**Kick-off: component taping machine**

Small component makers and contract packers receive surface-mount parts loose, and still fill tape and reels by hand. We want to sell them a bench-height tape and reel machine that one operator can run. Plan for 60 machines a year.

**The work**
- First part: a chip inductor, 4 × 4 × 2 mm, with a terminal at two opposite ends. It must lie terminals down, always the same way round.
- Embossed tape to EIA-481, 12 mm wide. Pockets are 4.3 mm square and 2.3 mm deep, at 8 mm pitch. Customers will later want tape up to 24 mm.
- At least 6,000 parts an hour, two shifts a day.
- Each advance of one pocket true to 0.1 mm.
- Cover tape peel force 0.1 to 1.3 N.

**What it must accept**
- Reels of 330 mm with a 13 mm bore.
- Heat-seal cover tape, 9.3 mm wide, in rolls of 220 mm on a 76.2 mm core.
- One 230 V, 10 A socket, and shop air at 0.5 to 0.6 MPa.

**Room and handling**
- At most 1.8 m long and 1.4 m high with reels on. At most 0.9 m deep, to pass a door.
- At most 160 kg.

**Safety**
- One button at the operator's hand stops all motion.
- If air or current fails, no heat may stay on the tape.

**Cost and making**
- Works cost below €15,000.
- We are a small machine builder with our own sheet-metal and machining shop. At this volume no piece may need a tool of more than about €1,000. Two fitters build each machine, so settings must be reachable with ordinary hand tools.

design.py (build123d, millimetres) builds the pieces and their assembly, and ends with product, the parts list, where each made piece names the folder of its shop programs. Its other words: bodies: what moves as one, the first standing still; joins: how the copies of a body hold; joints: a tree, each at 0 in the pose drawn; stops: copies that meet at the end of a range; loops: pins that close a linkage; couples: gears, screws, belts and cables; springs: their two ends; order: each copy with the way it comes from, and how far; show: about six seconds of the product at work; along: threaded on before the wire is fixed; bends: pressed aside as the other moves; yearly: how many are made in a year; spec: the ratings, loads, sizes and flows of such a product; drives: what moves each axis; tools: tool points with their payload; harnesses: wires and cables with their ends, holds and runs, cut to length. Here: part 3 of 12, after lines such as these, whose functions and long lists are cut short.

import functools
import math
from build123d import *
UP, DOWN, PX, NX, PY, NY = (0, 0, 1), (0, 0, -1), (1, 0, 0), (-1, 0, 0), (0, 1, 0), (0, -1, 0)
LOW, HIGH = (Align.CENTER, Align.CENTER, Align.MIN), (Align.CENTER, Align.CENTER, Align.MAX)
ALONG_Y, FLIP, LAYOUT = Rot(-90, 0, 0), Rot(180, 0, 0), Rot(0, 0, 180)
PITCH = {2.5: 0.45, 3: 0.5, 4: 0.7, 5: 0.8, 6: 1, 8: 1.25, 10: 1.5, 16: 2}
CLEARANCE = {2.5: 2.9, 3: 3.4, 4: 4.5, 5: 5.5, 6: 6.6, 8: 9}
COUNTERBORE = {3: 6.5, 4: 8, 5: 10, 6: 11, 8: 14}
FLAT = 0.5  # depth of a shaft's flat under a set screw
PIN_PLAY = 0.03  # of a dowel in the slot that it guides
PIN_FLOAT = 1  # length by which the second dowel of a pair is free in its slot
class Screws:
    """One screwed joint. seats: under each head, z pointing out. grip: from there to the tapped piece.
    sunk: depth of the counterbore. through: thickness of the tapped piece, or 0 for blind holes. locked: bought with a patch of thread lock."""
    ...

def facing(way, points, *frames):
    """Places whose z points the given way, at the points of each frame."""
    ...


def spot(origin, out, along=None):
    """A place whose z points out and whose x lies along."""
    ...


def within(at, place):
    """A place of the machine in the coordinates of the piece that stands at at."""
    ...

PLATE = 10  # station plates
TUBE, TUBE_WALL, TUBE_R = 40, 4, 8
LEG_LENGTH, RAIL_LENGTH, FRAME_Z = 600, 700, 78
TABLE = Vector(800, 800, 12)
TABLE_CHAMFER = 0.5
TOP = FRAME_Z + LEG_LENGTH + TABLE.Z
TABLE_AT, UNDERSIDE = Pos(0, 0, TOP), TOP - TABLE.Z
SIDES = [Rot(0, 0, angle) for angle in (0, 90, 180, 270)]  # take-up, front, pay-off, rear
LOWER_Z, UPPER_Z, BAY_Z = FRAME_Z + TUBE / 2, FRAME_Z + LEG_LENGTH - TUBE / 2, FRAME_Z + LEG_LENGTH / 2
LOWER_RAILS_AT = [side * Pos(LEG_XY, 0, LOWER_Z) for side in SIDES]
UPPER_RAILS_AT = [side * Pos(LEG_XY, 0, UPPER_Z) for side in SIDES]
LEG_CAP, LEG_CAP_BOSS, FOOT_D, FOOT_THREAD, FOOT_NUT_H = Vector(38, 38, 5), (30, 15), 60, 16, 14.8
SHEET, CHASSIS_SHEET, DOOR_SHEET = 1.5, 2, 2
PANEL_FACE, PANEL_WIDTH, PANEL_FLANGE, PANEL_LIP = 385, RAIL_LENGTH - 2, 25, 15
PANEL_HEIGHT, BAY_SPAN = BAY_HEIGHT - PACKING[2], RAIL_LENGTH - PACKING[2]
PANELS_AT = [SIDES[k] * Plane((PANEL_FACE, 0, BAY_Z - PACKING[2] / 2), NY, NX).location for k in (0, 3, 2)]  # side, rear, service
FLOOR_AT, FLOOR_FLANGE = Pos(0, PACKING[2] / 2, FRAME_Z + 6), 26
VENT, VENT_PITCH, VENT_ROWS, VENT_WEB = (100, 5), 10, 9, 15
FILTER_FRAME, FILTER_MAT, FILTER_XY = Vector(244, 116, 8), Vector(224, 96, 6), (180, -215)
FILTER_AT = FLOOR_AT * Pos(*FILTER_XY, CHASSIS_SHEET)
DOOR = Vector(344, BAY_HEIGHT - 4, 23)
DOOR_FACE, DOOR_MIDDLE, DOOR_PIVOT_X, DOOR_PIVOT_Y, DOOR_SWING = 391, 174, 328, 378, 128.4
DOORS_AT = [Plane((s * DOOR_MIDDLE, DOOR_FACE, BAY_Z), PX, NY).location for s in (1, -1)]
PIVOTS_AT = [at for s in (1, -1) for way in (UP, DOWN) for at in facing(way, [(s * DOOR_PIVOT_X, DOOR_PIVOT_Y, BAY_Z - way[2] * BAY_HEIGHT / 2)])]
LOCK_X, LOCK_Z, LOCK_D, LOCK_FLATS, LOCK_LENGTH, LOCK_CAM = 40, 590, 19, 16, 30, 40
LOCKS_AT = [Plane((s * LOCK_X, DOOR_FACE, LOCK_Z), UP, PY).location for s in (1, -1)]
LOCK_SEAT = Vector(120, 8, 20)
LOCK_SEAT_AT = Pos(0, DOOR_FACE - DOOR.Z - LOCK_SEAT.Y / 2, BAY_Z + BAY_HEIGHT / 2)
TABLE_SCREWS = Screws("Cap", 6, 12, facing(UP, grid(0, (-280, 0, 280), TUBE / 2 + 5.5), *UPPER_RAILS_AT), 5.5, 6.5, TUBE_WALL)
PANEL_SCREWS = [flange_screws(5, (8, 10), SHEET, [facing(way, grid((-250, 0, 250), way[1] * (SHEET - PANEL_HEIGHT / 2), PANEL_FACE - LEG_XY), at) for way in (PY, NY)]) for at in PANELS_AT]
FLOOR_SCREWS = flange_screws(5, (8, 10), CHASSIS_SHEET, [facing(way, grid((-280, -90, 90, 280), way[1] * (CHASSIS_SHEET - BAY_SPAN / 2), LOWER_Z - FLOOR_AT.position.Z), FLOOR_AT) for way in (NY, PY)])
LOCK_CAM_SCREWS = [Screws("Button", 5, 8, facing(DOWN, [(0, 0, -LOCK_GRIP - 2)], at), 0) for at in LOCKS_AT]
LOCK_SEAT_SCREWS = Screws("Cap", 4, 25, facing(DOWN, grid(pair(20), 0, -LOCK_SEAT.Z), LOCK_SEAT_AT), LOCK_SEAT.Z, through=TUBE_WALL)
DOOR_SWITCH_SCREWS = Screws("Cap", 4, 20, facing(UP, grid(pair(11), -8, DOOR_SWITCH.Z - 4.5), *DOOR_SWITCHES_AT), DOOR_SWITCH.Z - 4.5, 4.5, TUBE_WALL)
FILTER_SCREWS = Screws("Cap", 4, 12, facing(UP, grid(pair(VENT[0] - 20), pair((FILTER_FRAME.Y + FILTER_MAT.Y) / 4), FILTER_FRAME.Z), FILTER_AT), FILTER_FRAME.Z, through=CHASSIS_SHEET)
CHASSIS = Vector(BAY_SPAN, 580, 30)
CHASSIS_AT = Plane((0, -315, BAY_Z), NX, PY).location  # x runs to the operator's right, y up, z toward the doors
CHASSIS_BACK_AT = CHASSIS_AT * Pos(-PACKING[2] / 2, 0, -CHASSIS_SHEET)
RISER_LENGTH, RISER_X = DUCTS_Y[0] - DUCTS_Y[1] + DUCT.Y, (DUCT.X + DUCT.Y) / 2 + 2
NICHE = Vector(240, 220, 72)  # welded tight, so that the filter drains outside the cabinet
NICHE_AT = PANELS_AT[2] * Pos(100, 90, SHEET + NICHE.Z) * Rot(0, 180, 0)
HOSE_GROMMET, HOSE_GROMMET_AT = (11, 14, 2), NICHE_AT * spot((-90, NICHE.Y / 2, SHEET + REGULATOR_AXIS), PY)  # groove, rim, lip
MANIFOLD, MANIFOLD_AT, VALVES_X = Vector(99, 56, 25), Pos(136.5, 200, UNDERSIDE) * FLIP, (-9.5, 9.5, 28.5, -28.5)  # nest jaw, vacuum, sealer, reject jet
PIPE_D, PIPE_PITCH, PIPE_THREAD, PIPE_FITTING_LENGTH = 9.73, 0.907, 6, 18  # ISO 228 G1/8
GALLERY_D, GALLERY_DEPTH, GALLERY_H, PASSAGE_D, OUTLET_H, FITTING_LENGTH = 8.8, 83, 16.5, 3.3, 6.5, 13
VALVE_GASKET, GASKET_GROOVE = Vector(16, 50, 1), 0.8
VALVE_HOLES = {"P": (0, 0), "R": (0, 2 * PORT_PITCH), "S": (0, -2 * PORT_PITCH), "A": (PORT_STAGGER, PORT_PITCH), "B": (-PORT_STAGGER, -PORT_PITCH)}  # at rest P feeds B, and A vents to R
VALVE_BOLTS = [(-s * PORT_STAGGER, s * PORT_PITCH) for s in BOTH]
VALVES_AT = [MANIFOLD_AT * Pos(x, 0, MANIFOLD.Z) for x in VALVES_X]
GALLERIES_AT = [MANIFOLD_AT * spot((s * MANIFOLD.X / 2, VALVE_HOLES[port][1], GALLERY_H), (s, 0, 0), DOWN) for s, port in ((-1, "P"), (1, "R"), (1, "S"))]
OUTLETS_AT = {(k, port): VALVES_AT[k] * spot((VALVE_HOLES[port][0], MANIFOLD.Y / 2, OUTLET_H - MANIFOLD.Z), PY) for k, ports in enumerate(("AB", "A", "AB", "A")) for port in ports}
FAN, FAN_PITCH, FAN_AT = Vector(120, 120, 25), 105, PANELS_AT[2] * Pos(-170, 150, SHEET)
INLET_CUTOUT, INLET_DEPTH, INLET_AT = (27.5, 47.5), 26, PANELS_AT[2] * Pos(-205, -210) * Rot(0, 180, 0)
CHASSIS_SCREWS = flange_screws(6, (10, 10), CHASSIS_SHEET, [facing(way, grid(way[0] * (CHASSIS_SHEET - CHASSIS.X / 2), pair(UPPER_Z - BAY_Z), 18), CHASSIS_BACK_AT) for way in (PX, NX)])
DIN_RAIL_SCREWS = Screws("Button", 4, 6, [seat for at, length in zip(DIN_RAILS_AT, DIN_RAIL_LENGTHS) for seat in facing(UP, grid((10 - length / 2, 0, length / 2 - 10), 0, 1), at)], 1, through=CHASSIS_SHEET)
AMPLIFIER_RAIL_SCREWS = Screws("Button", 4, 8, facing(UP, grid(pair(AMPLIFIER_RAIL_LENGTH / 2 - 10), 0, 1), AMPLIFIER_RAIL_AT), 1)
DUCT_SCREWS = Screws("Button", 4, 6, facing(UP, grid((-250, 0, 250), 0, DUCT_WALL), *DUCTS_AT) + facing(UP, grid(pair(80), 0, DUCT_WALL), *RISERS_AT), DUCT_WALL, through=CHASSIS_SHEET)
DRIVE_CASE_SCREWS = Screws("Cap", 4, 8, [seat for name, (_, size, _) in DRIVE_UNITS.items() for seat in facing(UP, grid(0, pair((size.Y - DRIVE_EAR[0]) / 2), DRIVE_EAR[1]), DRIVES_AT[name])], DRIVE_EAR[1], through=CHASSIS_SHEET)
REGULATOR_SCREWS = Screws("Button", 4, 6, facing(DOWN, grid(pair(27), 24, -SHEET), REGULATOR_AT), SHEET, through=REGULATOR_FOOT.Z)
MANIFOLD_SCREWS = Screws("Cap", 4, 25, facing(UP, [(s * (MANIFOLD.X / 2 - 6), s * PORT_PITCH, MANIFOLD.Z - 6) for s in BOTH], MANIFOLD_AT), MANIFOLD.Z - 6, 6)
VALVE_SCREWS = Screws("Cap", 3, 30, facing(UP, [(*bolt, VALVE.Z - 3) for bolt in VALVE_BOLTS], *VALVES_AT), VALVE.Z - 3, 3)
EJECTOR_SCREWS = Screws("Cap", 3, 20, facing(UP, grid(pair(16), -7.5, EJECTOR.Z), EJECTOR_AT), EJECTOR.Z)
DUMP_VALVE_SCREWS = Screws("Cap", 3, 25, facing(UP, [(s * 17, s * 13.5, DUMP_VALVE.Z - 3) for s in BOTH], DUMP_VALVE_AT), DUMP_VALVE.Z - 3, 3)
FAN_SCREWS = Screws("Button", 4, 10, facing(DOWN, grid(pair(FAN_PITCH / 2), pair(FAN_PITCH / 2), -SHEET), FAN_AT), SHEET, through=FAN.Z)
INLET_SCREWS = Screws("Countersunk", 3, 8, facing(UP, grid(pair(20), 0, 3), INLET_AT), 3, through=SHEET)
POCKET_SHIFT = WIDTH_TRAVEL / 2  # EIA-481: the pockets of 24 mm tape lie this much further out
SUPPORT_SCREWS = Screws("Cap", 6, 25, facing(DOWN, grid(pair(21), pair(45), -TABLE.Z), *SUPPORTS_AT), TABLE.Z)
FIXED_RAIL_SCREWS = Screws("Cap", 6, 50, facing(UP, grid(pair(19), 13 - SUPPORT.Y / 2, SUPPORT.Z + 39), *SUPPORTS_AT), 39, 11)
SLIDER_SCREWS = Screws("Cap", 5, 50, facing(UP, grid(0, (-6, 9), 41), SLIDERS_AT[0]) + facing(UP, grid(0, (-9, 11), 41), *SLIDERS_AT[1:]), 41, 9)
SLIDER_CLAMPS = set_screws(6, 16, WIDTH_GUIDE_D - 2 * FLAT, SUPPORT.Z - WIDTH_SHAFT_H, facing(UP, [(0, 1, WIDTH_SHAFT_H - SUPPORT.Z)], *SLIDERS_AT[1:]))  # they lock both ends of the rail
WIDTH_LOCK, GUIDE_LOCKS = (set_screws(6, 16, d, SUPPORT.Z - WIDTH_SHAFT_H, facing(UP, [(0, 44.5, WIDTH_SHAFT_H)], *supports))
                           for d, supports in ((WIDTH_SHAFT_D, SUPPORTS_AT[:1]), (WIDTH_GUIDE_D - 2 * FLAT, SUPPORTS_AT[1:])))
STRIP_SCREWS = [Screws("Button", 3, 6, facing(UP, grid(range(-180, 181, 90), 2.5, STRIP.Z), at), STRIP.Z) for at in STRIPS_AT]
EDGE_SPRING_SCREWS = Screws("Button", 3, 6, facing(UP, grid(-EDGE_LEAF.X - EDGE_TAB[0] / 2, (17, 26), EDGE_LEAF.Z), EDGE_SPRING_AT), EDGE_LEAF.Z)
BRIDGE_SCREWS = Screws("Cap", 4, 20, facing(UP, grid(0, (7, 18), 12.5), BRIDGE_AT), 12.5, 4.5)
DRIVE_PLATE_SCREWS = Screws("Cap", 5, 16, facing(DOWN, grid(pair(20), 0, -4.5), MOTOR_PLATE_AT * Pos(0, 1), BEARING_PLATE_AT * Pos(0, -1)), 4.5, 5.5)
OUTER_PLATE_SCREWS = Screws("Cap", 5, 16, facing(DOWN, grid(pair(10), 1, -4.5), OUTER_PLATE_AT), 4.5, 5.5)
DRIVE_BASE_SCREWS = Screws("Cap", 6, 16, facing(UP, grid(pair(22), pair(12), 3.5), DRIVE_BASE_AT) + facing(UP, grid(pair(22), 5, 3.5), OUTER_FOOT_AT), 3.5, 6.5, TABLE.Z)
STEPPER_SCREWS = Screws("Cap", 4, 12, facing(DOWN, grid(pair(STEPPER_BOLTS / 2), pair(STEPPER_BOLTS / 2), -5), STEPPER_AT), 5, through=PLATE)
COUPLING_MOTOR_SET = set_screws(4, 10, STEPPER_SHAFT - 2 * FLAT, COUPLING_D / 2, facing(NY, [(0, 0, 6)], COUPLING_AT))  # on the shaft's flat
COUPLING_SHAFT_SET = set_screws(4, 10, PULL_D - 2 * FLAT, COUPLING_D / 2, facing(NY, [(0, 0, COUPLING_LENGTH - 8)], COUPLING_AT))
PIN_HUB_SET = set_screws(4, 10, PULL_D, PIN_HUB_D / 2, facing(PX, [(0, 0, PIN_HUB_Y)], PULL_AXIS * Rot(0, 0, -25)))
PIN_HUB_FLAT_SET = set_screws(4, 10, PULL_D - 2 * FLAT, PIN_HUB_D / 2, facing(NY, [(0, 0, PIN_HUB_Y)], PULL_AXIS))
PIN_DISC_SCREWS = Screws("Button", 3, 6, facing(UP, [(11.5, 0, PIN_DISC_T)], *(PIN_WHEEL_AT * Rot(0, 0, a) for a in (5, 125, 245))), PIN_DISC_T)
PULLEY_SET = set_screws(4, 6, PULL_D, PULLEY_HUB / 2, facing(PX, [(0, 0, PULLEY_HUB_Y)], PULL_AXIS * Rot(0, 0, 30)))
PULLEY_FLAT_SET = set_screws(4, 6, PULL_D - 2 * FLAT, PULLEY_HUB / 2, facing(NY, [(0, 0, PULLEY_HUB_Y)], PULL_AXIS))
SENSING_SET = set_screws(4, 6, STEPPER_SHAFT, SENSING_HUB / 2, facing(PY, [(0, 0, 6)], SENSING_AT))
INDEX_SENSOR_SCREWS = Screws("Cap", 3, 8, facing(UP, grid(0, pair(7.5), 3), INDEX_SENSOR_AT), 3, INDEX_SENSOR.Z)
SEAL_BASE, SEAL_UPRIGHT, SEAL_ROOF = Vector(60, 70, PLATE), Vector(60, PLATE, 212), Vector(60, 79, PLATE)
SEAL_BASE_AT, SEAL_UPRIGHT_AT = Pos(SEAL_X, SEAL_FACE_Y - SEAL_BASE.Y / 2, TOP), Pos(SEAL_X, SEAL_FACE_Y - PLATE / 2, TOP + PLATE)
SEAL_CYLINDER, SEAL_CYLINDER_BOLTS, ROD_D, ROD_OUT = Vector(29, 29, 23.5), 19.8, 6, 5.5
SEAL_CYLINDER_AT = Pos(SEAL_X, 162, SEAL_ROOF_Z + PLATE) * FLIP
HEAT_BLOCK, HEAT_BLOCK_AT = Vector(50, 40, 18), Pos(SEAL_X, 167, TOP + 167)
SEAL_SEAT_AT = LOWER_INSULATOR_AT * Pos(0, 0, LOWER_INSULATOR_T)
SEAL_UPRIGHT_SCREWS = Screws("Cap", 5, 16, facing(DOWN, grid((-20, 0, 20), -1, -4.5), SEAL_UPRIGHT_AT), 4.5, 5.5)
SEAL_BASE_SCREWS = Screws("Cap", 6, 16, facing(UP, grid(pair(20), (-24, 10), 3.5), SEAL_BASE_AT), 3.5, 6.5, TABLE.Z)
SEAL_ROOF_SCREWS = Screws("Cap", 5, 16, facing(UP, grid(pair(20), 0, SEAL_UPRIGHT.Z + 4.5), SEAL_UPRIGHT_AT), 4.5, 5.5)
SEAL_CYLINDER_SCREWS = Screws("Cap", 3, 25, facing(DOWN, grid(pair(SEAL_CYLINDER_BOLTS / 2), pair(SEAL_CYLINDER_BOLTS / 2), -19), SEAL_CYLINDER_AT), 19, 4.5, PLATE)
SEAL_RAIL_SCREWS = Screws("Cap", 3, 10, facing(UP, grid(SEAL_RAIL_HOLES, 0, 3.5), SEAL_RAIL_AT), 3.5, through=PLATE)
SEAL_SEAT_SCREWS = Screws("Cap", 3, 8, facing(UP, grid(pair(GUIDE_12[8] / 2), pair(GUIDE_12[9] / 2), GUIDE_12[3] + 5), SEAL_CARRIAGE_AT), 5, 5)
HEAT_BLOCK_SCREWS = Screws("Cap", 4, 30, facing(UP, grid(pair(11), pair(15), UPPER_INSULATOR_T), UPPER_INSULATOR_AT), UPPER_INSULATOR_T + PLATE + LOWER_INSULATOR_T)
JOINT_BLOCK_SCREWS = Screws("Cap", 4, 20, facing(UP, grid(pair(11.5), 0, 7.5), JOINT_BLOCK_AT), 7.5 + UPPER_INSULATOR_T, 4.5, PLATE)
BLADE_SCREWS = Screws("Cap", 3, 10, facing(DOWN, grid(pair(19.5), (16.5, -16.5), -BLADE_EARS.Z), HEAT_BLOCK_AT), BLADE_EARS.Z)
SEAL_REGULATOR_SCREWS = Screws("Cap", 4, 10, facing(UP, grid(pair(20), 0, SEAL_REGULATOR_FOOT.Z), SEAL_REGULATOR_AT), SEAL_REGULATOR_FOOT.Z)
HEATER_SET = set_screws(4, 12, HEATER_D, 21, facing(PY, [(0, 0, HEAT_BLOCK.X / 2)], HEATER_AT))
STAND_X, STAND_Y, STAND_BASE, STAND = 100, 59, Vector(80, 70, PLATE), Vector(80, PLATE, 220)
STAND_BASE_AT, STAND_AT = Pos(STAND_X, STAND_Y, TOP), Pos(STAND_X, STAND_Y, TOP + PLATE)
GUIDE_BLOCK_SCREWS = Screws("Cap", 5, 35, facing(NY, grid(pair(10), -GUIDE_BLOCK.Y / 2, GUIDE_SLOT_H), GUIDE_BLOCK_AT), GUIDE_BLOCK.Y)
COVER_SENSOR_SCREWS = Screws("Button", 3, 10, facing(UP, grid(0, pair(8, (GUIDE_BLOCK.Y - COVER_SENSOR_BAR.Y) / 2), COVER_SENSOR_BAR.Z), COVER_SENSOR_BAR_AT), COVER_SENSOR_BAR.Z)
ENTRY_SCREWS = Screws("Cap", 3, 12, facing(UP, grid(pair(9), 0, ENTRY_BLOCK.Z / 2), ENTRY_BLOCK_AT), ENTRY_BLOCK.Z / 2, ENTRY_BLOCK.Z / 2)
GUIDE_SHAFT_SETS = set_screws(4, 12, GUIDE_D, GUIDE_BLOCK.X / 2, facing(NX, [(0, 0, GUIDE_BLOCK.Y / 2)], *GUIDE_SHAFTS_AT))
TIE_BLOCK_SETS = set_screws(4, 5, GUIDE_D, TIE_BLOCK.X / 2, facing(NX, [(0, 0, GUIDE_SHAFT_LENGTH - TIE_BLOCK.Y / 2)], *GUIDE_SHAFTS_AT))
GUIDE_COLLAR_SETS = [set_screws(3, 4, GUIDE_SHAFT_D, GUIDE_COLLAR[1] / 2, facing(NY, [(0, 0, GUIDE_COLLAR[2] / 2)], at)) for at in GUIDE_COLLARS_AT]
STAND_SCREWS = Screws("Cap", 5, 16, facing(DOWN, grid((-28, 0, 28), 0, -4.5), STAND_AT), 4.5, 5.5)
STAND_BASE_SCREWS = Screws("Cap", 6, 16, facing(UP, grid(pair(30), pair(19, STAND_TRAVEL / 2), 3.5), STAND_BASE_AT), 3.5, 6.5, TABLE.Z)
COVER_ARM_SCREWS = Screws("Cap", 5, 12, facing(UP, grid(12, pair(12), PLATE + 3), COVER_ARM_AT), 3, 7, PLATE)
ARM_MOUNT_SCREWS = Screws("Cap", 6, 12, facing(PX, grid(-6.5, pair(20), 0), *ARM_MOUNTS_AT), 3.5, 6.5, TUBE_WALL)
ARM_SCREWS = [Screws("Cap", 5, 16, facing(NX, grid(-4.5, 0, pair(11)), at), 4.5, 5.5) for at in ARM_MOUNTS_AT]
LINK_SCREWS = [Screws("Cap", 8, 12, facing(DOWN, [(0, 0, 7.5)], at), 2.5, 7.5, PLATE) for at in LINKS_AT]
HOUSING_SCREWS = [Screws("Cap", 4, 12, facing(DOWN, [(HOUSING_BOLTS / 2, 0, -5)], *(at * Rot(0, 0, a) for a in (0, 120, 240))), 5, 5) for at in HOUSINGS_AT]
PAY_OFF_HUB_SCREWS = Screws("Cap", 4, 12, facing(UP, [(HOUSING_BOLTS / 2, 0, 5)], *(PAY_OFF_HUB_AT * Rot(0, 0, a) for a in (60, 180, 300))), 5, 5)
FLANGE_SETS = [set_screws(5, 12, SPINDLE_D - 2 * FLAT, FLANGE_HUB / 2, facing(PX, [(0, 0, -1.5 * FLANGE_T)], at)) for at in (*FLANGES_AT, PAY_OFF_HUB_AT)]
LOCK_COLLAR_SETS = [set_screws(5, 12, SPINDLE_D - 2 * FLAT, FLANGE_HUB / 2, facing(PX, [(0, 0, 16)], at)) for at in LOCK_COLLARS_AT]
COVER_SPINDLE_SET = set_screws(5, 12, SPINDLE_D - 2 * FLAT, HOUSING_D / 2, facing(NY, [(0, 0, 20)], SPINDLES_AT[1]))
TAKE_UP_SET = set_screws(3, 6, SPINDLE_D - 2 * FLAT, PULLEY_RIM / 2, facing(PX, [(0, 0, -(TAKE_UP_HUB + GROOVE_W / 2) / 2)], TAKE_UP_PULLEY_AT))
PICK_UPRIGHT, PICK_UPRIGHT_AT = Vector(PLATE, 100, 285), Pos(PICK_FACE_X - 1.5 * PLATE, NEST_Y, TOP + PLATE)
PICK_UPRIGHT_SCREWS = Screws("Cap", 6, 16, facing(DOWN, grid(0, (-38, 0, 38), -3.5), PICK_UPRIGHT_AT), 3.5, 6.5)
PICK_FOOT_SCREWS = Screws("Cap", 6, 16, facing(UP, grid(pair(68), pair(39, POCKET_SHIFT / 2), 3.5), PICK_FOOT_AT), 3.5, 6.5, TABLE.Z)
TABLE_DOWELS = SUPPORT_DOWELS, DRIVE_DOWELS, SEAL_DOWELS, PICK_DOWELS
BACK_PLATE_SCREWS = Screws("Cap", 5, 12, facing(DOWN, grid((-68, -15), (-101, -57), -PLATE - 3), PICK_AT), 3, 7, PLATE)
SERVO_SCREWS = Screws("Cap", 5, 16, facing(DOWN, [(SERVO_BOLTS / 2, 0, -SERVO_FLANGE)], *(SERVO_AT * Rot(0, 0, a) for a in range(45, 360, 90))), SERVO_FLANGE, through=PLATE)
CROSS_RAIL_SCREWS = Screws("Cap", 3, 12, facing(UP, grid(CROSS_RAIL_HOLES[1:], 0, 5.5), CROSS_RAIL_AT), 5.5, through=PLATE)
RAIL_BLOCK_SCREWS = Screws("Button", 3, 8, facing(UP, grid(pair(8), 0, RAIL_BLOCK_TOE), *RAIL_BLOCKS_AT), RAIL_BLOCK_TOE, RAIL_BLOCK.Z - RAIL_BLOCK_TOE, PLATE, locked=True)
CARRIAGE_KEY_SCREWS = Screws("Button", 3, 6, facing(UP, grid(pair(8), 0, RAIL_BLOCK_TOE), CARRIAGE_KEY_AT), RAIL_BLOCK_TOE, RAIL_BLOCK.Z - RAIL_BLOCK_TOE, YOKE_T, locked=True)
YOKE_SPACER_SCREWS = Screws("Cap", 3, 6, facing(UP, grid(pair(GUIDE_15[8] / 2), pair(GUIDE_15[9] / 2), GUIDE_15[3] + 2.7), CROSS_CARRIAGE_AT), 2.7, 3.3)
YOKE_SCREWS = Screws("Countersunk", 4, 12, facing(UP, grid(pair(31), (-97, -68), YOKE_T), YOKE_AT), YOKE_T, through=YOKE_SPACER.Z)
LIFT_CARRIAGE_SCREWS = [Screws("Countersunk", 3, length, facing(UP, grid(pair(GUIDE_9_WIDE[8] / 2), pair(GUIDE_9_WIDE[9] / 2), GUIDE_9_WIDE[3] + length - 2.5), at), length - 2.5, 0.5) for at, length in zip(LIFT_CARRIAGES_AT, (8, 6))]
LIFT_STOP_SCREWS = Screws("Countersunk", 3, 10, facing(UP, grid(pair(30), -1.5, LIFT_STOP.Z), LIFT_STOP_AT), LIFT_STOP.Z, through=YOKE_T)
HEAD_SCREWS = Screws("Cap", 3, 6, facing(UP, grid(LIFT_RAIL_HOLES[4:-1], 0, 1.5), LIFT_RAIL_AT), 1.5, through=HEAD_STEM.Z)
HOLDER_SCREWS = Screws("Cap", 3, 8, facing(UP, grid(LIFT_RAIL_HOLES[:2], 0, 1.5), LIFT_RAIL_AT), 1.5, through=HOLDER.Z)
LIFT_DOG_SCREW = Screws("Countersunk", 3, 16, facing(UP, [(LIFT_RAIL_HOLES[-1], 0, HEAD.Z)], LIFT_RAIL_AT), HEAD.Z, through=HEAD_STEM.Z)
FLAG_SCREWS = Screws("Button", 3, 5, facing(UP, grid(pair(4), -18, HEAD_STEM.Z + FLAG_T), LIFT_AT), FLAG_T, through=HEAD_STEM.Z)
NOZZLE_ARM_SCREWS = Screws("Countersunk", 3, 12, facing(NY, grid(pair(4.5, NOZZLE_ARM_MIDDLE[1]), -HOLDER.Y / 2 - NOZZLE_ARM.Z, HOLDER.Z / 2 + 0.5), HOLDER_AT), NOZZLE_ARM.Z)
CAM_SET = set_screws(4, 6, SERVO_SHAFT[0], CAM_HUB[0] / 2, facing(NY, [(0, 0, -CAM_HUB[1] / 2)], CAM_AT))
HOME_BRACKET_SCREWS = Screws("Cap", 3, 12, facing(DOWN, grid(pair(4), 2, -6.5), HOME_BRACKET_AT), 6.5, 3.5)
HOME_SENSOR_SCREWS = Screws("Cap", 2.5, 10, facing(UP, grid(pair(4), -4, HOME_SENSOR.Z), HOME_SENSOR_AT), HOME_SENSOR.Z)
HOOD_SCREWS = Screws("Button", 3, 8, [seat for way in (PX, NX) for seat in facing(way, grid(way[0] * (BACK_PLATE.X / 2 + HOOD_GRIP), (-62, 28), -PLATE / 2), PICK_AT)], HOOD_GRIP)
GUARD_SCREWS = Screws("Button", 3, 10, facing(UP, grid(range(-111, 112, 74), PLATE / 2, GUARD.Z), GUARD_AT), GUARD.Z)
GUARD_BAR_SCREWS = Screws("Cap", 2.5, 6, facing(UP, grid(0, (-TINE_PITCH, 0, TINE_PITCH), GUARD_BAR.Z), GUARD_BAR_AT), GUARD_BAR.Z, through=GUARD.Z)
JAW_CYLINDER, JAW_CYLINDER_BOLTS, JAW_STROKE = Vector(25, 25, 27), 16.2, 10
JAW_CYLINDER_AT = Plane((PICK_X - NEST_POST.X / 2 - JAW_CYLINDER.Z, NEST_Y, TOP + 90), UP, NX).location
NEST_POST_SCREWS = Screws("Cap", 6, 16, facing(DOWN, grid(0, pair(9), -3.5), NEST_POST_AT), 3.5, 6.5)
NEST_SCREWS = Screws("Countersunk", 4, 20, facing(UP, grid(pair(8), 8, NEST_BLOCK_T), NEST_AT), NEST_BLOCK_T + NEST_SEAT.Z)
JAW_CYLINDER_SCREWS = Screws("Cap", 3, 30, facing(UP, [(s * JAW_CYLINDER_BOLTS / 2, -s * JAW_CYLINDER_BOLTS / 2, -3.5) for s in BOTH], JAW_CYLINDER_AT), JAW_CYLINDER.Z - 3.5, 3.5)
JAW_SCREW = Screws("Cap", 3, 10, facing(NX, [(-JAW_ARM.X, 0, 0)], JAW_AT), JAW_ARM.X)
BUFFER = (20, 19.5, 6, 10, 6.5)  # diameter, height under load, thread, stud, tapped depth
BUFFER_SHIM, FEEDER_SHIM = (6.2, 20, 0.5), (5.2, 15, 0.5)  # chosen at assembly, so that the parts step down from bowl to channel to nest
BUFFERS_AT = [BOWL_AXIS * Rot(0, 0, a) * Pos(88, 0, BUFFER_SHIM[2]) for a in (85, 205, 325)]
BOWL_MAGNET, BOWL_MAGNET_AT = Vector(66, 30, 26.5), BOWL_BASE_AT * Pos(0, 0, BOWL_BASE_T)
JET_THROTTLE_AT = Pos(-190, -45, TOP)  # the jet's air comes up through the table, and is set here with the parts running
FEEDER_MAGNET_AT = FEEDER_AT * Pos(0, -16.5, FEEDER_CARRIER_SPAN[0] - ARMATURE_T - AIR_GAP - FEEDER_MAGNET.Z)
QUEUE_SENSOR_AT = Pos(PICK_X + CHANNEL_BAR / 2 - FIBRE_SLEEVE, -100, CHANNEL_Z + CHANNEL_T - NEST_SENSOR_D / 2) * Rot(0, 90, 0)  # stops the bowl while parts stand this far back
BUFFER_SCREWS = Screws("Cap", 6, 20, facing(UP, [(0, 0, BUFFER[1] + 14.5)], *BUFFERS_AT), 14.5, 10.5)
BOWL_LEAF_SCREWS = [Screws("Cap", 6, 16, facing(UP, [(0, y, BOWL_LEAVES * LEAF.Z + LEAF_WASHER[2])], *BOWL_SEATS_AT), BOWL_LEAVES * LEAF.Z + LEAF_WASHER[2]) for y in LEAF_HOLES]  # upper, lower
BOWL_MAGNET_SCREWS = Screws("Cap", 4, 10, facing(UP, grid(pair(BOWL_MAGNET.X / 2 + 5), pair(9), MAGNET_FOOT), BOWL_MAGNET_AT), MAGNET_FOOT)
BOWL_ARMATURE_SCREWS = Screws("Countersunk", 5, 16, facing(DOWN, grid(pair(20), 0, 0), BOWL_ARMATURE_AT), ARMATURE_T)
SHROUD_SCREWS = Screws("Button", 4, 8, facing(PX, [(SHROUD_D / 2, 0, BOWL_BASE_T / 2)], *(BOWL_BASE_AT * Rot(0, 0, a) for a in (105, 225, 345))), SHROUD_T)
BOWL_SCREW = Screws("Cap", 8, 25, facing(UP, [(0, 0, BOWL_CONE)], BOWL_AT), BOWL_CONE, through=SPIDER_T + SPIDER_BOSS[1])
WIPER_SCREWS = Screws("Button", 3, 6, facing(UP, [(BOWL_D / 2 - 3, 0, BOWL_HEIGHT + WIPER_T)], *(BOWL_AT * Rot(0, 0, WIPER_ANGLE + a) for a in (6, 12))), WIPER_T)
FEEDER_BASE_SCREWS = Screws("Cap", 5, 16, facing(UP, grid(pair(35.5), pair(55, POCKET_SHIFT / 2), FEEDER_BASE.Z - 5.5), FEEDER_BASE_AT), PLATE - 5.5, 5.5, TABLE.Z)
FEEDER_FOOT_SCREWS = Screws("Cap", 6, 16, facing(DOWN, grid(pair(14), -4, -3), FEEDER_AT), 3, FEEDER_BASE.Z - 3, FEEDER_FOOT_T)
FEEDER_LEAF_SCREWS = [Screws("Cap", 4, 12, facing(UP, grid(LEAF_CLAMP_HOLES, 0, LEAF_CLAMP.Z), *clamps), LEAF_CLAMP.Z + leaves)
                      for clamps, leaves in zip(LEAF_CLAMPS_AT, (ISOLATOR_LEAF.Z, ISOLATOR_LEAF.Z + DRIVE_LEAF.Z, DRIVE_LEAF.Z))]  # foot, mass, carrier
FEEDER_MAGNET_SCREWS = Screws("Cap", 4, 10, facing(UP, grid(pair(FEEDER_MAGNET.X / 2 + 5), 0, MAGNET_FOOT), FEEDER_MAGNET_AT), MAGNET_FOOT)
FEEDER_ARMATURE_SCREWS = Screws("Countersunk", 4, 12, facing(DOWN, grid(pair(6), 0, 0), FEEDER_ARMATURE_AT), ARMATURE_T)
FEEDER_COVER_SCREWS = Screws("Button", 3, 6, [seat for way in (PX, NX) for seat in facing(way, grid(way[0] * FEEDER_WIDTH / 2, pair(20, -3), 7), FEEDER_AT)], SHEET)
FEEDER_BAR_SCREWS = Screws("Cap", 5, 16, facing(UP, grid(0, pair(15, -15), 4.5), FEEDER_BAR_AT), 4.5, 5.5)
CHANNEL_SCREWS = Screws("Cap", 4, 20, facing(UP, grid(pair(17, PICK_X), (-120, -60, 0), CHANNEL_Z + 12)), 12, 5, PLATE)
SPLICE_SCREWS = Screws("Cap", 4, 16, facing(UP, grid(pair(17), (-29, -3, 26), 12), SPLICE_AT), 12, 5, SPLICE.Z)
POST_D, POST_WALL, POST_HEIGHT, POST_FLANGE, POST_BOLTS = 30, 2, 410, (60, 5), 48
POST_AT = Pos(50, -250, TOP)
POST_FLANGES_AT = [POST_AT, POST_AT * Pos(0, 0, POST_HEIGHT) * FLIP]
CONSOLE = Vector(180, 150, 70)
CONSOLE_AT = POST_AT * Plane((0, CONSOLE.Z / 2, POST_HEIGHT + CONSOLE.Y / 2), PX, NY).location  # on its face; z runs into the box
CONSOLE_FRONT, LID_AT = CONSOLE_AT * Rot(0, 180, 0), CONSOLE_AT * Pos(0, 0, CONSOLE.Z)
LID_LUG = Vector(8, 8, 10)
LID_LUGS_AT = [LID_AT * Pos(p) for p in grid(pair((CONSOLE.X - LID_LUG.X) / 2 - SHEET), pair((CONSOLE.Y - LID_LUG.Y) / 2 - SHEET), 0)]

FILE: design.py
BUTTON_D, STOP_HEAD_D, BUTTON_THREAD, BUTTON_HEIGHT, BUTTON_DEPTH, BUTTON_TRAVEL = 19, 22, 16, 10, 28, 2
BUTTONS_AT = [CONSOLE_FRONT * Pos(x, -15) for x in (-50, 0, 50)]  # start, stop, emergency stop
SERVICE_PORT, SERVICE_PORT_AT = Vector(30, 21, 18), CONSOLE_AT * Plane((CONSOLE.X / 2, -53, 45), PY, PX).location

POST_SCREWS = Screws("Countersunk", 4, 16, facing(UP, [(POST_BOLTS / 2, 0, POST_FLANGE[1])], *(POST_AT * Rot(0, 0, a) for a in range(45, 360, 90))), POST_FLANGE[1], through=TABLE.Z)
CONSOLE_SCREWS = Screws("Button", 4, 6, facing(UP, [(POST_BOLTS / 2, 0, POST_HEIGHT + SHEET)], *(POST_AT * Rot(0, 0, a) for a in range(45, 360, 90))), SHEET, through=POST_FLANGE[1])
LID_SCREWS = Screws("Button", 3, 8, facing(UP, [(0, 0, SHEET)], *LID_LUGS_AT), SHEET, through=LID_LUG.Z)

# ---------------------------------------------------------------- What leads, holds and earths the cables
CABLE_PORT_D, CABLE_BUSH_BORE, CABLE_BUSH_RIM = 28, 22, (32, 1.5)
CABLE_PORTS = {"tape drive": (255, -22), "sealer": (270, 100), "sealer air": (165, 60), "stand": (25, 62), "jaw": (-120, 139), "pick": (-250, 80), "queue": (25, QUEUE_SENSOR_AT.position.Y),
               "fibres": (-287, 90), "amplifiers": (-290, -135)}
GROMMET_D, GROMMET_T, GROMMET_SLIT, GROMMET_SQUEEZE = 24, 6, 0.2, 0.7  # they grip the cables, and keep dropped parts out of the cabinet
GROMMET_HOLES = {"tape drive": (8.5,), "sealer": (4.5, 5), "sealer air": (4, 4), "stand": (4, 5), "jaw": (8, 3), "pick": (13, 3), "queue": (2.2,), "fibres": (5.5,), "amplifiers": (6,)}
GROMMETS_AT = {name: TABLE_AT * Pos(*port, CABLE_BUSH_RIM[1] - GROMMET_T / 2) for name, port in CABLE_PORTS.items()}
GLAND_D, GLAND_PITCH, GLAND_THREAD, GLAND_HEIGHT, MAGNET_CABLE_D, CONSOLE_CABLE_D = 16, 1.5, 8, 23, 5.7, 7.9
GLANDS_AT = [*(Pos(at.position.X, at.position.Y + travel / 2, UNDERSIDE) * FLIP for at, travel in ((BOWL_MAGNET_AT, POCKET_SHIFT), (FEEDER_MAGNET_AT, POCKET_SHIFT), (POST_AT, 0))), POST_FLANGES_AT[1] * FLIP]
SADDLE, SADDLE_FLOOR = {3: Vector(8, 13, 6), 4: Vector(10, 15, 7)}, 2  # by their screws

SADDLES_AT = {3: {
    **{f"sealer {name}": SEAL_UPRIGHT_AT * spot((SEAL_UPRIGHT.X / 2, 0, z), PX, DOWN) for name, z in (("top", 208), ("middle", 141), ("low", 25))},
    **{f"stand {name}": STAND_AT * spot((-STAND.X / 2, 0, z), NX, DOWN) for name, z in (("top", 150), ("low", 70))},
    "home": PICK_UPRIGHT_AT * spot((-PLATE / 2, -20, 200), NX, DOWN),
    "head": SEAL_SEAT_AT * spot((HEAT_BLOCK.X / 2, -22, PLATE / 2), PX, NY),
}, 4: {
    **{name: SEAL_UPRIGHT_AT * spot((x, -PLATE / 2, z), NY, DOWN) for name, x, z in (("sealer air", 12.5, 201), ("sealer air low", -20, 60))},
    "jaw foot": spot((-135, 100, TOP + PLATE), UP, PY),
    "seal regulator": spot((140, 140, TOP), UP, PY),
    "door link": spot((20, RAIL_LENGTH / 2, UPPER_Z - 4), NY, NX),
    **{f"pick {name}": PICK_UPRIGHT_AT * spot((-PLATE / 2, 40, z), NX, DOWN) for name, z in (("top", 188), ("low", 112))},
    **{f"{name} drop": CHASSIS_AT * spot((x, 200, 0), UP, NY) for name, x in {"sealer": -150, "valves": -90, "console": -45, "amplifiers": 6, "jaw": 40, "earth": RISER_X}.items()},
    **{name: spot((x, y, UNDERSIDE), DOWN, NY) for name, (x, y) in {
        "tape drive 1": (255, -85), "tape drive 2": (255, -180), "sealer 1": (235, 10), "sealer 2": (190, -105), "sealer 3": (150, -220),
        "valves": (195, 75), "valves 1": (188, 10), "valves 2": (135, -105), "valves 3": (90, -220), "vacuum": (85, -80), "feeder": (-95, -165), "doors 1": (-130, 260), "doors 2": (-50, 155), "doors 3": (-40, 35),
        "amplifiers 3": (-6, -220), "jaw 1": (-70, 60), "jaw 2": (-35, -80), "jaw 3": (-40, -220), "pick 1": (-250, -10), "pick 2": (-250, -145), "pick 3": (-250, -225)}.items()},
    **{name: spot((x, y, UNDERSIDE), DOWN, PX) for name, (x, y) in {"jaw air 1": (-20, 118), "jaw air 2": (80, 118), "air 1": (-285, 190), "air 2": (-35, 190), "dump valve": (-150, 95),
                                                                  "jet 1": (15, 95), "jet 2": (-105, 25), "fibres 1": (-58, -22), "fibres 2": (-183, 35), "amplifiers 1": (-195, -120), "amplifiers 2": (-65, -135)}.items()},
}}
TIE_POST, TIE_POSTS_AT = (4.2, 10, 32), {name: SADDLES_AT[4][name] for name in ("tape drive 1", "pick 1", "console drop")}  # they give the stiff cables room to bend
SADDLES_AT[4] |= {name: at * Pos(0, 0, TIE_POST[2]) for name, at in TIE_POSTS_AT.items()}
DOOR_STUD = (290, 220)
STUDS_AT = {  # the pieces that they are welded to; x is the way the wire leaves
    "frame": ("Lower side rail-2", spot((-RAIL_LENGTH / 2, -262, LOWER_Z), PX, UP)),
    "panel": ("Service panel-1", PANELS_AT[2] * spot((-205, -160, SHEET), UP, NX)),
    **{f"{side} door": (f"{side.title()} door-1", spot((s * DOOR_STUD[0], DOOR_FACE - DOOR_SHEET, DOOR_STUD[1]), NY, DOWN)) for side, s in (("left", 1), ("right", -1))},
    **{f"{side} sill": ("Lower front rail-1", spot((s * 250, RAIL_LENGTH / 2 + 9, LOWER_Z + TUBE / 2), UP, NY)) for side, s in (("left", 1), ("right", -1))},
    "box": ("Control box-1", CONSOLE_AT * spot((-50, -52, SHEET), UP, PX)),
}
STUD_FLANGE, TOOTHED_WASHER, LUG_T, SWITCH_LENGTH = 1, {3: (3.2, 6, 0.4), 4: (4.3, 8, 0.5), 5: (5.3, 10, 0.6)}, 0.8, 20  # a ring terminal lies on each washer
CYLINDER_SWITCHES_AT = [SEAL_CYLINDER_AT * Pos(SEAL_CYLINDER.X / 2 - 1, 3.5, -2) * FLIP, JAW_CYLINDER_AT * Pos(1 - JAW_CYLINDER.X / 2, 3.5, -SWITCH_LENGTH)]

SADDLES_THROUGH = {**dict.fromkeys(("sealer air", "sealer air low", "jaw foot", "pick top", "pick low"), PLATE), "door link": TUBE_WALL, **{name: CHASSIS_SHEET for name in SADDLES_AT[4] if name.endswith("drop")}}
SADDLE_SCREWS = {name: Screws("Button", d, 2 * d + post, [at * Pos(0, 0, SADDLE_FLOOR)], SADDLE_FLOOR + post, through=SADDLES_THROUGH.get(name, 0))
                 for d, places in SADDLES_AT.items() for name, at in places.items() for post in [TIE_POST[2] * (name in TIE_POSTS_AT)]}
TABLE_EARTH_AT, HEATER_EARTH_AT = spot((-RISER_X, -250, UNDERSIDE), DOWN, NY), HEAT_BLOCK_AT * spot((HEAT_BLOCK.X / 2, 15.5, 13), PX, UP)
TABLE_EARTH_SCREW, HEATER_EARTH_SCREW = (Screws("Button", d, 2 * d, [at * Pos(0, 0, TOOTHED_WASHER[d][2] + LUG_T)], TOOTHED_WASHER[d][2] + LUG_T) for d, at in ((4, TABLE_EARTH_AT), (3, HEATER_EARTH_AT)))


# ================================================================ Features that many pieces share
def block(size, at=(0, 0, 0), align=LOW, mode=Mode.ADD):
    with Locations(at):
        Box(*size, align=align, mode=mode)


def drill(places, d, depth, start=0):
    """Holes that go down from each place."""
    with Locations(*places), Locations((0, 0, -start)):
        Cylinder(d / 2, depth, align=HIGH, mode=Mode.SUBTRACT)


def pointed_holes(places, d, depth):
    """Blind holes that end in the drill's point."""
    drill(places, d, depth)
    with Locations(*places), Locations((0, 0, -depth)):
        Cone(0.1, d / 2, 0.29 * d, align=HIGH, mode=Mode.SUBTRACT)


def seats_on(piece, at, screws, depth):
    """The seats of those screws that are in this piece at that depth."""
    box = piece.part.bounding_box(optimal=False)
    seats = [within(at, seat) for seat in screws.seats]
    return [seat for seat in seats if all(low - 0.1 < v < high + 0.1 for low, v, high in zip(box.min, (seat * Pos(0, 0, -depth)).position, box.max))]


def clear_holes(piece, at, *joints):
    """Clearance holes, with their counterbores or countersinks."""
    for screws in joints:
        seats = max((seats_on(piece, at, screws, k * screws.grip) for k in (0.05, 0.5, 0.95)), key=len)
        drill(seats, CLEARANCE[screws.d], screws.grip + 0.2, -0.1)
        if screws.head == "Countersunk":
            with Locations(*seats), Locations((0, 0, screws.sunk)):
                Cone(screws.d / 2, 1.12 * screws.d + screws.sunk, 0.62 * screws.d + screws.sunk, align=HIGH, mode=Mode.SUBTRACT)
        elif screws.sunk:
            drill(seats, COUNTERBORE[screws.d], screws.sunk, -screws.sunk)


def slots(places, d, travel, depth, start=0):
    """Slots that go down from each place, so that the piece can be set toward +y."""
    for place in places:
        with BuildSketch(Plane(place.position - Vector(0, travel / 2), PY, Plane(place).z_dir).offset(-start)) as slot:
            SlotCenterToCenter(travel, d)
        extrude(slot.sketch, -depth, mode=Mode.SUBTRACT)


def screw_slots(piece, at, screws, travel):
    """Slots in place of clearance holes and their counterbores."""
    seats = seats_on(piece, at, screws, screws.grip / 2)
    slots(seats, CLEARANCE[screws.d], travel, screws.grip)
    if screws.sunk:
        slots(seats, COUNTERBORE[screws.d], travel, screws.sunk, -screws.sunk)


def tap_depth(screws):
    return screws.through or screws.length - screws.grip + 2 * PITCH[screws.d]


def tapped_holes(piece, at, *joints):
    """Threads; a blind one is drilled two pitches deeper."""
    for screws in joints:
        seats, pitch = seats_on(piece, at, screws, screws.grip + 0.5), PITCH[screws.d]
        if not seats:
            continue
        drill(seats, screws.d, tap_depth(screws) + 0.1, screws.grip - 0.1)
        if not screws.through:
            drill(seats, screws.d - pitch, tap_depth(screws) + 2 * pitch, screws.grip)


def dowel_holes(piece, at, *joints, blind=False):
    """Reamed holes; a blind one is 1 deeper than its pin, and drilled 2 further."""
    for dowels in joints:
        for depth, turn in ((dowels.length - dowels.proud, Rot()), (-dowels.proud, FLIP)):
            seats = [seat * turn for seat in seats_on(piece, at, dowels, depth) or seats_on(piece, at, dowels, depth / 2)]
            if seats and blind:
                drill(seats, dowels.d, abs(depth) + 1)
                drill(seats, dowels.d - 0.2, abs(depth) + 3)
            elif seats:
                drill(seats, dowels.d, dowels.length)


def hole_and_slot(at, dowels, through=0):
    """For two dowels under a piece: a reamed hole, and a short slot that points to it and takes up the scatter of their distance."""
    hole, slot = (within(at, seat) for seat in dowels.seats[:2])
    depth = through or dowels.proud + 1
    drill([hole * FLIP], dowels.d, depth)
    drill([hole * FLIP], dowels.d - 0.2, depth + 2)
    with BuildSketch(Plane(slot.position, slot.position - hole.position, UP)) as outline:
        SlotCenterToCenter(PIN_FLOAT, dowels.d + PIN_PLAY)
    extrude(outline.sketch, depth, mode=Mode.SUBTRACT)


def driver_slot(size, z):
    block(size, (0, 0, z), HIGH, Mode.SUBTRACT)


def shaft_flat(d, start, end):
    """A flat for set screws on the -y side of a shaft along z."""
    block((d, 2 * FLAT, end - start), (0, -d / 2, start), mode=Mode.SUBTRACT)


def turned(*outline, mode=Mode.ADD):
    """Revolves an outline of (diameter, z) about z."""
    with BuildSketch(Plane.XZ) as half:
        Polygon(*[(d / 2, z) for d, z in outline], align=None)
    revolve(half.sketch, Axis.Z, mode=mode)


def prism(plane, outline, amount, both=False, mode=Mode.ADD):
    with BuildSketch(plane) as section:
        Polygon(*outline, align=None)
    extrude(section.sketch, amount, plane.z_dir, both=both, mode=mode)


def hexagon(flats, z, height, mode=Mode.ADD):
    with BuildSketch(Plane.XY.offset(z)) as section:
        RegularPolygon(flats / 2, 6, major_radius=False)
    extrude(section.sketch, height, mode=mode)


def clip_groove(d, z):
    """Outline of a DIN 471 groove that begins at z."""
    root, width = {8: (7.6, 0.9), 10: (9.6, 1.1), 12: (11.5, 1.1)}[round(d)]
    return (d, z), (root, z), (root, z + width), (d, z + width)


def small_clip_groove(d, z):
    """Outline of the DIN 6799 groove of a 2.3 clip that begins at z."""
    return (d, z - 0.05), (2.3, z - 0.05), (2.3, z + 0.6), (d, z + 0.6)


def bend_section(t):
    """A right-angle bend in sheet, round the origin."""
    with BuildSketch() as bend:
        Circle(2 * t)
        Circle(t, mode=Mode.SUBTRACT)
        Rectangle(2 * t, 2 * t, align=(Align.MIN, Align.MAX), mode=Mode.INTERSECT)
    return bend.sketch


def folded(length, width, t, walls):
    """Sheet on z = 0 with walls folded up at an inner radius of t. walls: their outside heights at +x, +y, -x, -y."""
    bend = [2 * t * bool(height) for height in walls]
    block((length - bend[0] - bend[2], width - bend[1] - bend[3], t), ((bend[2] - bend[0]) / 2, (bend[3] - bend[1]) / 2))
    for k, height in enumerate(walls):
        if not height:
            continue
        reach, span = (width / 2, length / 2) if k % 2 else (length / 2, width / 2)
        ends = bend[k - 1], bend[(k + 1) % 4]
        with BuildSketch(Plane(SIDES[k] * Plane((reach - 2 * t, span - ends[1], 2 * t), PX, NY).location)) as knee:
            add(bend_section(t))
        extrude(knee.sketch, 2 * span - sum(ends))
        gaps = [t + 0.2 if end else 0 for end in ends]  # neighbouring walls meet corner to corner
        block((t, 2 * span - sum(gaps), height - 2 * t), SIDES[k] * Pos(reach - t / 2, (gaps[0] - gaps[1]) / 2, 2 * t))


@functools.cache
def make_ring(bore, outside, length):
    with BuildPart() as ring:
        Cylinder(outside / 2, length, align=LOW)
        Hole(bore / 2)
    return ring.part


def coil_spring(sizes):
    wire, outside, fitted, _ = sizes
    return make_ring(outside - 2 * wire, outside, fitted)


def plain_plate(size, at, clear=(), tapped=(), align=LOW, dowels=()):
    with BuildPart() as plate:
        Box(*size, align=align)
        clear_holes(plate, at, *clear)
        tapped_holes(plate, at, *tapped)
        dowel_holes(plate, at, *dowels)
    return plate.part


# ================================================================ Cabinet
def frame_tube(plane, length):
    with BuildSketch(plane) as section:
        RectangleRounded(TUBE, TUBE, TUBE_R)
        RectangleRounded(TUBE - 2 * TUBE_WALL, TUBE - 2 * TUBE_WALL, TUBE_R - TUBE_WALL, mode=Mode.SUBTRACT)
    extrude(section.sketch, length)


def make_leg():
    with BuildPart() as leg:
        frame_tube(Plane.XY, LEG_LENGTH)
    return leg.part


def frame_rail(at, *joints, pivots=()):
    with BuildPart() as rail:
        frame_tube(Plane.XZ.offset(-RAIL_LENGTH / 2), RAIL_LENGTH)
        tapped_holes(rail, at, *joints)
        if pivots:
            drill([within(at, pivot) for pivot in pivots], 5, TUBE_WALL)
    return rail.part


def make_lower_side_rail():
    with BuildPart() as rail:  # drilled to serve on either side
        add(frame_rail(LOWER_RAILS_AT[0], *PANEL_SCREWS[0], *CHASSIS_SCREWS))
        tapped_holes(rail, LOWER_RAILS_AT[2], *CHASSIS_SCREWS)
    return rail.part


def make_lower_front_rail():
    return frame_rail(LOWER_RAILS_AT[1], *FLOOR_SCREWS, pivots=PIVOTS_AT[::2])


def make_lower_rear_rail():
    return frame_rail(LOWER_RAILS_AT[3], *FLOOR_SCREWS, *PANEL_SCREWS[1])


def make_take_up_rail():
    return frame_rail(UPPER_RAILS_AT[0], TABLE_SCREWS, *PANEL_SCREWS[0], *CHASSIS_SCREWS, ARM_MOUNT_SCREWS)


def make_upper_front_rail():
    return frame_rail(UPPER_RAILS_AT[1], TABLE_SCREWS, LOCK_SEAT_SCREWS, DOOR_SWITCH_SCREWS, SADDLE_SCREWS["door link"], pivots=PIVOTS_AT[1::2])


def make_pay_off_rail():
    return frame_rail(UPPER_RAILS_AT[2], TABLE_SCREWS, *PANEL_SCREWS[2], *CHASSIS_SCREWS, ARM_MOUNT_SCREWS)


def make_upper_rear_rail():
    return frame_rail(UPPER_RAILS_AT[3], TABLE_SCREWS, *PANEL_SCREWS[1])


def make_leg_cap():
    with BuildPart() as cap:
        Box(*LEG_CAP, align=HIGH)
        chamfer(cap.edges().filter_by(Axis.Z), 5)
        Cylinder(LEG_CAP_BOSS[0] / 2, LEG_CAP_BOSS[1], align=LOW)
        Hole(FOOT_THREAD / 2)
    return cap.part


def make_table():
    with BuildPart() as table:
        Box(*TABLE, align=HIGH)
        chamfer(table.edges(), TABLE_CHAMFER)
        drill(CABLE_PORTS.values(), CABLE_PORT_D, TABLE.Z)
        drill([within(TABLE_AT, at) for at in GLANDS_AT[:3]], GLAND_D, TABLE.Z)
        clear_holes(table, TABLE_AT, TABLE_SCREWS, SUPPORT_SCREWS)
        tapped_holes(table, TABLE_AT, DRIVE_BASE_SCREWS, SEAL_BASE_SCREWS, STAND_BASE_SCREWS, PICK_FOOT_SCREWS, FEEDER_BASE_SCREWS, SEAL_REGULATOR_SCREWS, AMPLIFIER_RAIL_SCREWS, POST_SCREWS)
        tapped_holes(table, TABLE_AT, MANIFOLD_SCREWS, EJECTOR_SCREWS, DUMP_VALVE_SCREWS, TABLE_EARTH_SCREW, *SADDLE_SCREWS.values())
        drill([within(TABLE_AT, at) for at in BUFFERS_AT], BUFFER[2], TABLE.Z, BUFFER_SHIM[2])
        drill([within(TABLE_AT, JET_THROTTLE_AT)], 5, TABLE.Z)
        dowel_holes(table, TABLE_AT, *TABLE_DOWELS)
    return table.part

def make_cable_bush():
    bore, press, (rim, top) = CABLE_BUSH_BORE, CABLE_PORT_D + 0.08, CABLE_BUSH_RIM
    with BuildPart() as bush:
        turned((bore, 1 - TABLE.Z), (bore + 2, -TABLE.Z), (CABLE_PORT_D - 1, -TABLE.Z), (press, 1 - TABLE.Z), (press, 0), (rim, 0), (rim, top), (GROMMET_D, top), (GROMMET_D, top - GROMMET_T), (bore, top - GROMMET_T))
    return bush.part


@functools.cache
def make_panel():
    with BuildPart() as panel:
        folded(PANEL_WIDTH, PANEL_HEIGHT, SHEET, (PANEL_LIP, PANEL_FLANGE) * 2)
        clear_holes(panel, PANELS_AT[0], *PANEL_SCREWS[0])
    return panel.part


def make_service_panel():
    fan, inlet, air = (within(PANELS_AT[2], at).position for at in (FAN_AT, INLET_AT, NICHE_AT))
    with BuildPart() as panel:
        add(make_panel())
        with BuildSketch():  # fan outlet, mains inlet and air niche
            with Locations((fan.X, fan.Y)), GridLocations(0, VENT_PITCH, 1, VENT_ROWS):
                SlotOverall(*VENT)
            with Locations((inlet.X, inlet.Y)):
                RectangleRounded(*INLET_CUTOUT, 1)
            with Locations((air.X, air.Y)):
                RectangleRounded(NICHE.X - 2 * SHEET, NICHE.Y - 2 * SHEET, 3)
        extrude(amount=SHEET, mode=Mode.SUBTRACT)
        clear_holes(panel, PANELS_AT[2], FAN_SCREWS)
        tapped_holes(panel, PANELS_AT[2], INLET_SCREWS)
    return panel.part


def make_air_niche():
    with BuildPart() as niche:
        folded(NICHE.X, NICHE.Y, SHEET, [NICHE.Z] * 4)
        drill([within(NICHE_AT, HOSE_GROMMET_AT)], HOSE_GROMMET[0], SHEET)
        clear_holes(niche, NICHE_AT, REGULATOR_SCREWS)
    return niche.part


def make_floor():
    with BuildPart() as floor:
        folded(PANEL_WIDTH, BAY_SPAN, CHASSIS_SHEET, (0, FLOOR_FLANGE) * 2)
        with BuildSketch(), Locations(FILTER_XY), GridLocations(VENT[0] + VENT_WEB, VENT_PITCH, 2, VENT_ROWS):  # cooling air comes in here
            SlotOverall(*VENT)
        extrude(amount=CHASSIS_SHEET, mode=Mode.SUBTRACT)
        clear_holes(floor, FLOOR_AT, *FLOOR_SCREWS)
        tapped_holes(floor, FLOOR_AT, FILTER_SCREWS)
    return floor.part


def make_filter_frame():
    with BuildPart() as frame:
        with BuildSketch():
            RectangleRounded(FILTER_FRAME.X, FILTER_FRAME.Y, 6)
            with GridLocations(VENT[0] + VENT_WEB, 0, 2, 1):
                RectangleRounded(VENT[0], (VENT_ROWS - 1) * VENT_PITCH + VENT[1], 4, mode=Mode.SUBTRACT)
        extrude(amount=FILTER_FRAME.Z)
        Box(*FILTER_MAT, align=LOW, mode=Mode.SUBTRACT)
        clear_holes(frame, FILTER_AT, FILTER_SCREWS)
    return frame.part


def make_filter_mat():
    return plain_plate(FILTER_MAT, FILTER_AT)  # open-cell foam


@functools.cache
def make_left_door():
    lock = within(DOORS_AT[0], LOCKS_AT[0]).position
    with BuildPart() as door:
        folded(DOOR.X, DOOR.Y, DOOR_SHEET, [DOOR.Z] * 4)
        with BuildSketch(), Locations((lock.X, lock.Y)):
            Circle(LOCK_D / 2 + 0.15)
            Rectangle(LOCK_FLATS + 0.3, 2 * LOCK_D, mode=Mode.INTERSECT)
        extrude(amount=DOOR_SHEET, mode=Mode.SUBTRACT)
        drill([within(DOORS_AT[0], at) for at in PIVOTS_AT[:2]], 6.2, 5, -5)
    return door.part


def make_right_door():
    with BuildPart() as door:
        add(make_left_door())
        mirror(about=Plane.YZ, mode=Mode.REPLACE)
    return door.part


def make_lock_seat():
    return plain_plate(LOCK_SEAT, LOCK_SEAT_AT, [LOCK_SEAT_SCREWS], align=HIGH)


def make_chassis():
    with BuildPart() as chassis:
        folded(CHASSIS.X, CHASSIS.Y, CHASSIS_SHEET, (CHASSIS.Z, 0) * 2)
        clear_holes(chassis, CHASSIS_BACK_AT, *CHASSIS_SCREWS)
        tapped_holes(chassis, CHASSIS_BACK_AT, DIN_RAIL_SCREWS, DUCT_SCREWS, DRIVE_CASE_SCREWS, *SADDLE_SCREWS.values())
    return chassis.part


def make_manifold():
    with BuildPart() as manifold:
        Box(*MANIFOLD, align=LOW)
        mouths = [within(MANIFOLD_AT, at) for at in GALLERIES_AT]
        drill(mouths, PIPE_D, PIPE_THREAD + 2)
        pointed_holes(mouths, GALLERY_D, GALLERY_DEPTH)
        drill([within(MANIFOLD_AT, at) * Pos(*VALVE_HOLES[port]) for at in VALVES_AT for port in "PRS"], PASSAGE_D, MANIFOLD.Z - GALLERY_H)
        for (k, port), at in OUTLETS_AT.items():  # the outlets pass under the galleries
            drill([within(MANIFOLD_AT, VALVES_AT[k]) * Pos(*VALVE_HOLES[port])], PASSAGE_D, MANIFOLD.Z - OUTLET_H)
            drill([within(MANIFOLD_AT, at)], 5, PIPE_THREAD)
            pointed_holes([within(MANIFOLD_AT, at)], 5 - PITCH[5], MANIFOLD.Y / 2 - VALVE_HOLES[port][1] + 2)
        clear_holes(manifold, MANIFOLD_AT, MANIFOLD_SCREWS)
        tapped_holes(manifold, MANIFOLD_AT, VALVE_SCREWS)
    return manifold.part


def make_valve_gasket():
    with BuildPart() as gasket:
        with BuildSketch():
            RectangleRounded(VALVE_GASKET.X, VALVE_GASKET.Y, 2)
            with Locations(*VALVE_HOLES.values(), *VALVE_BOLTS):
                Circle(CLEARANCE[3] / 2, mode=Mode.SUBTRACT)
        extrude(amount=VALVE_GASKET.Z)
    return gasket.part
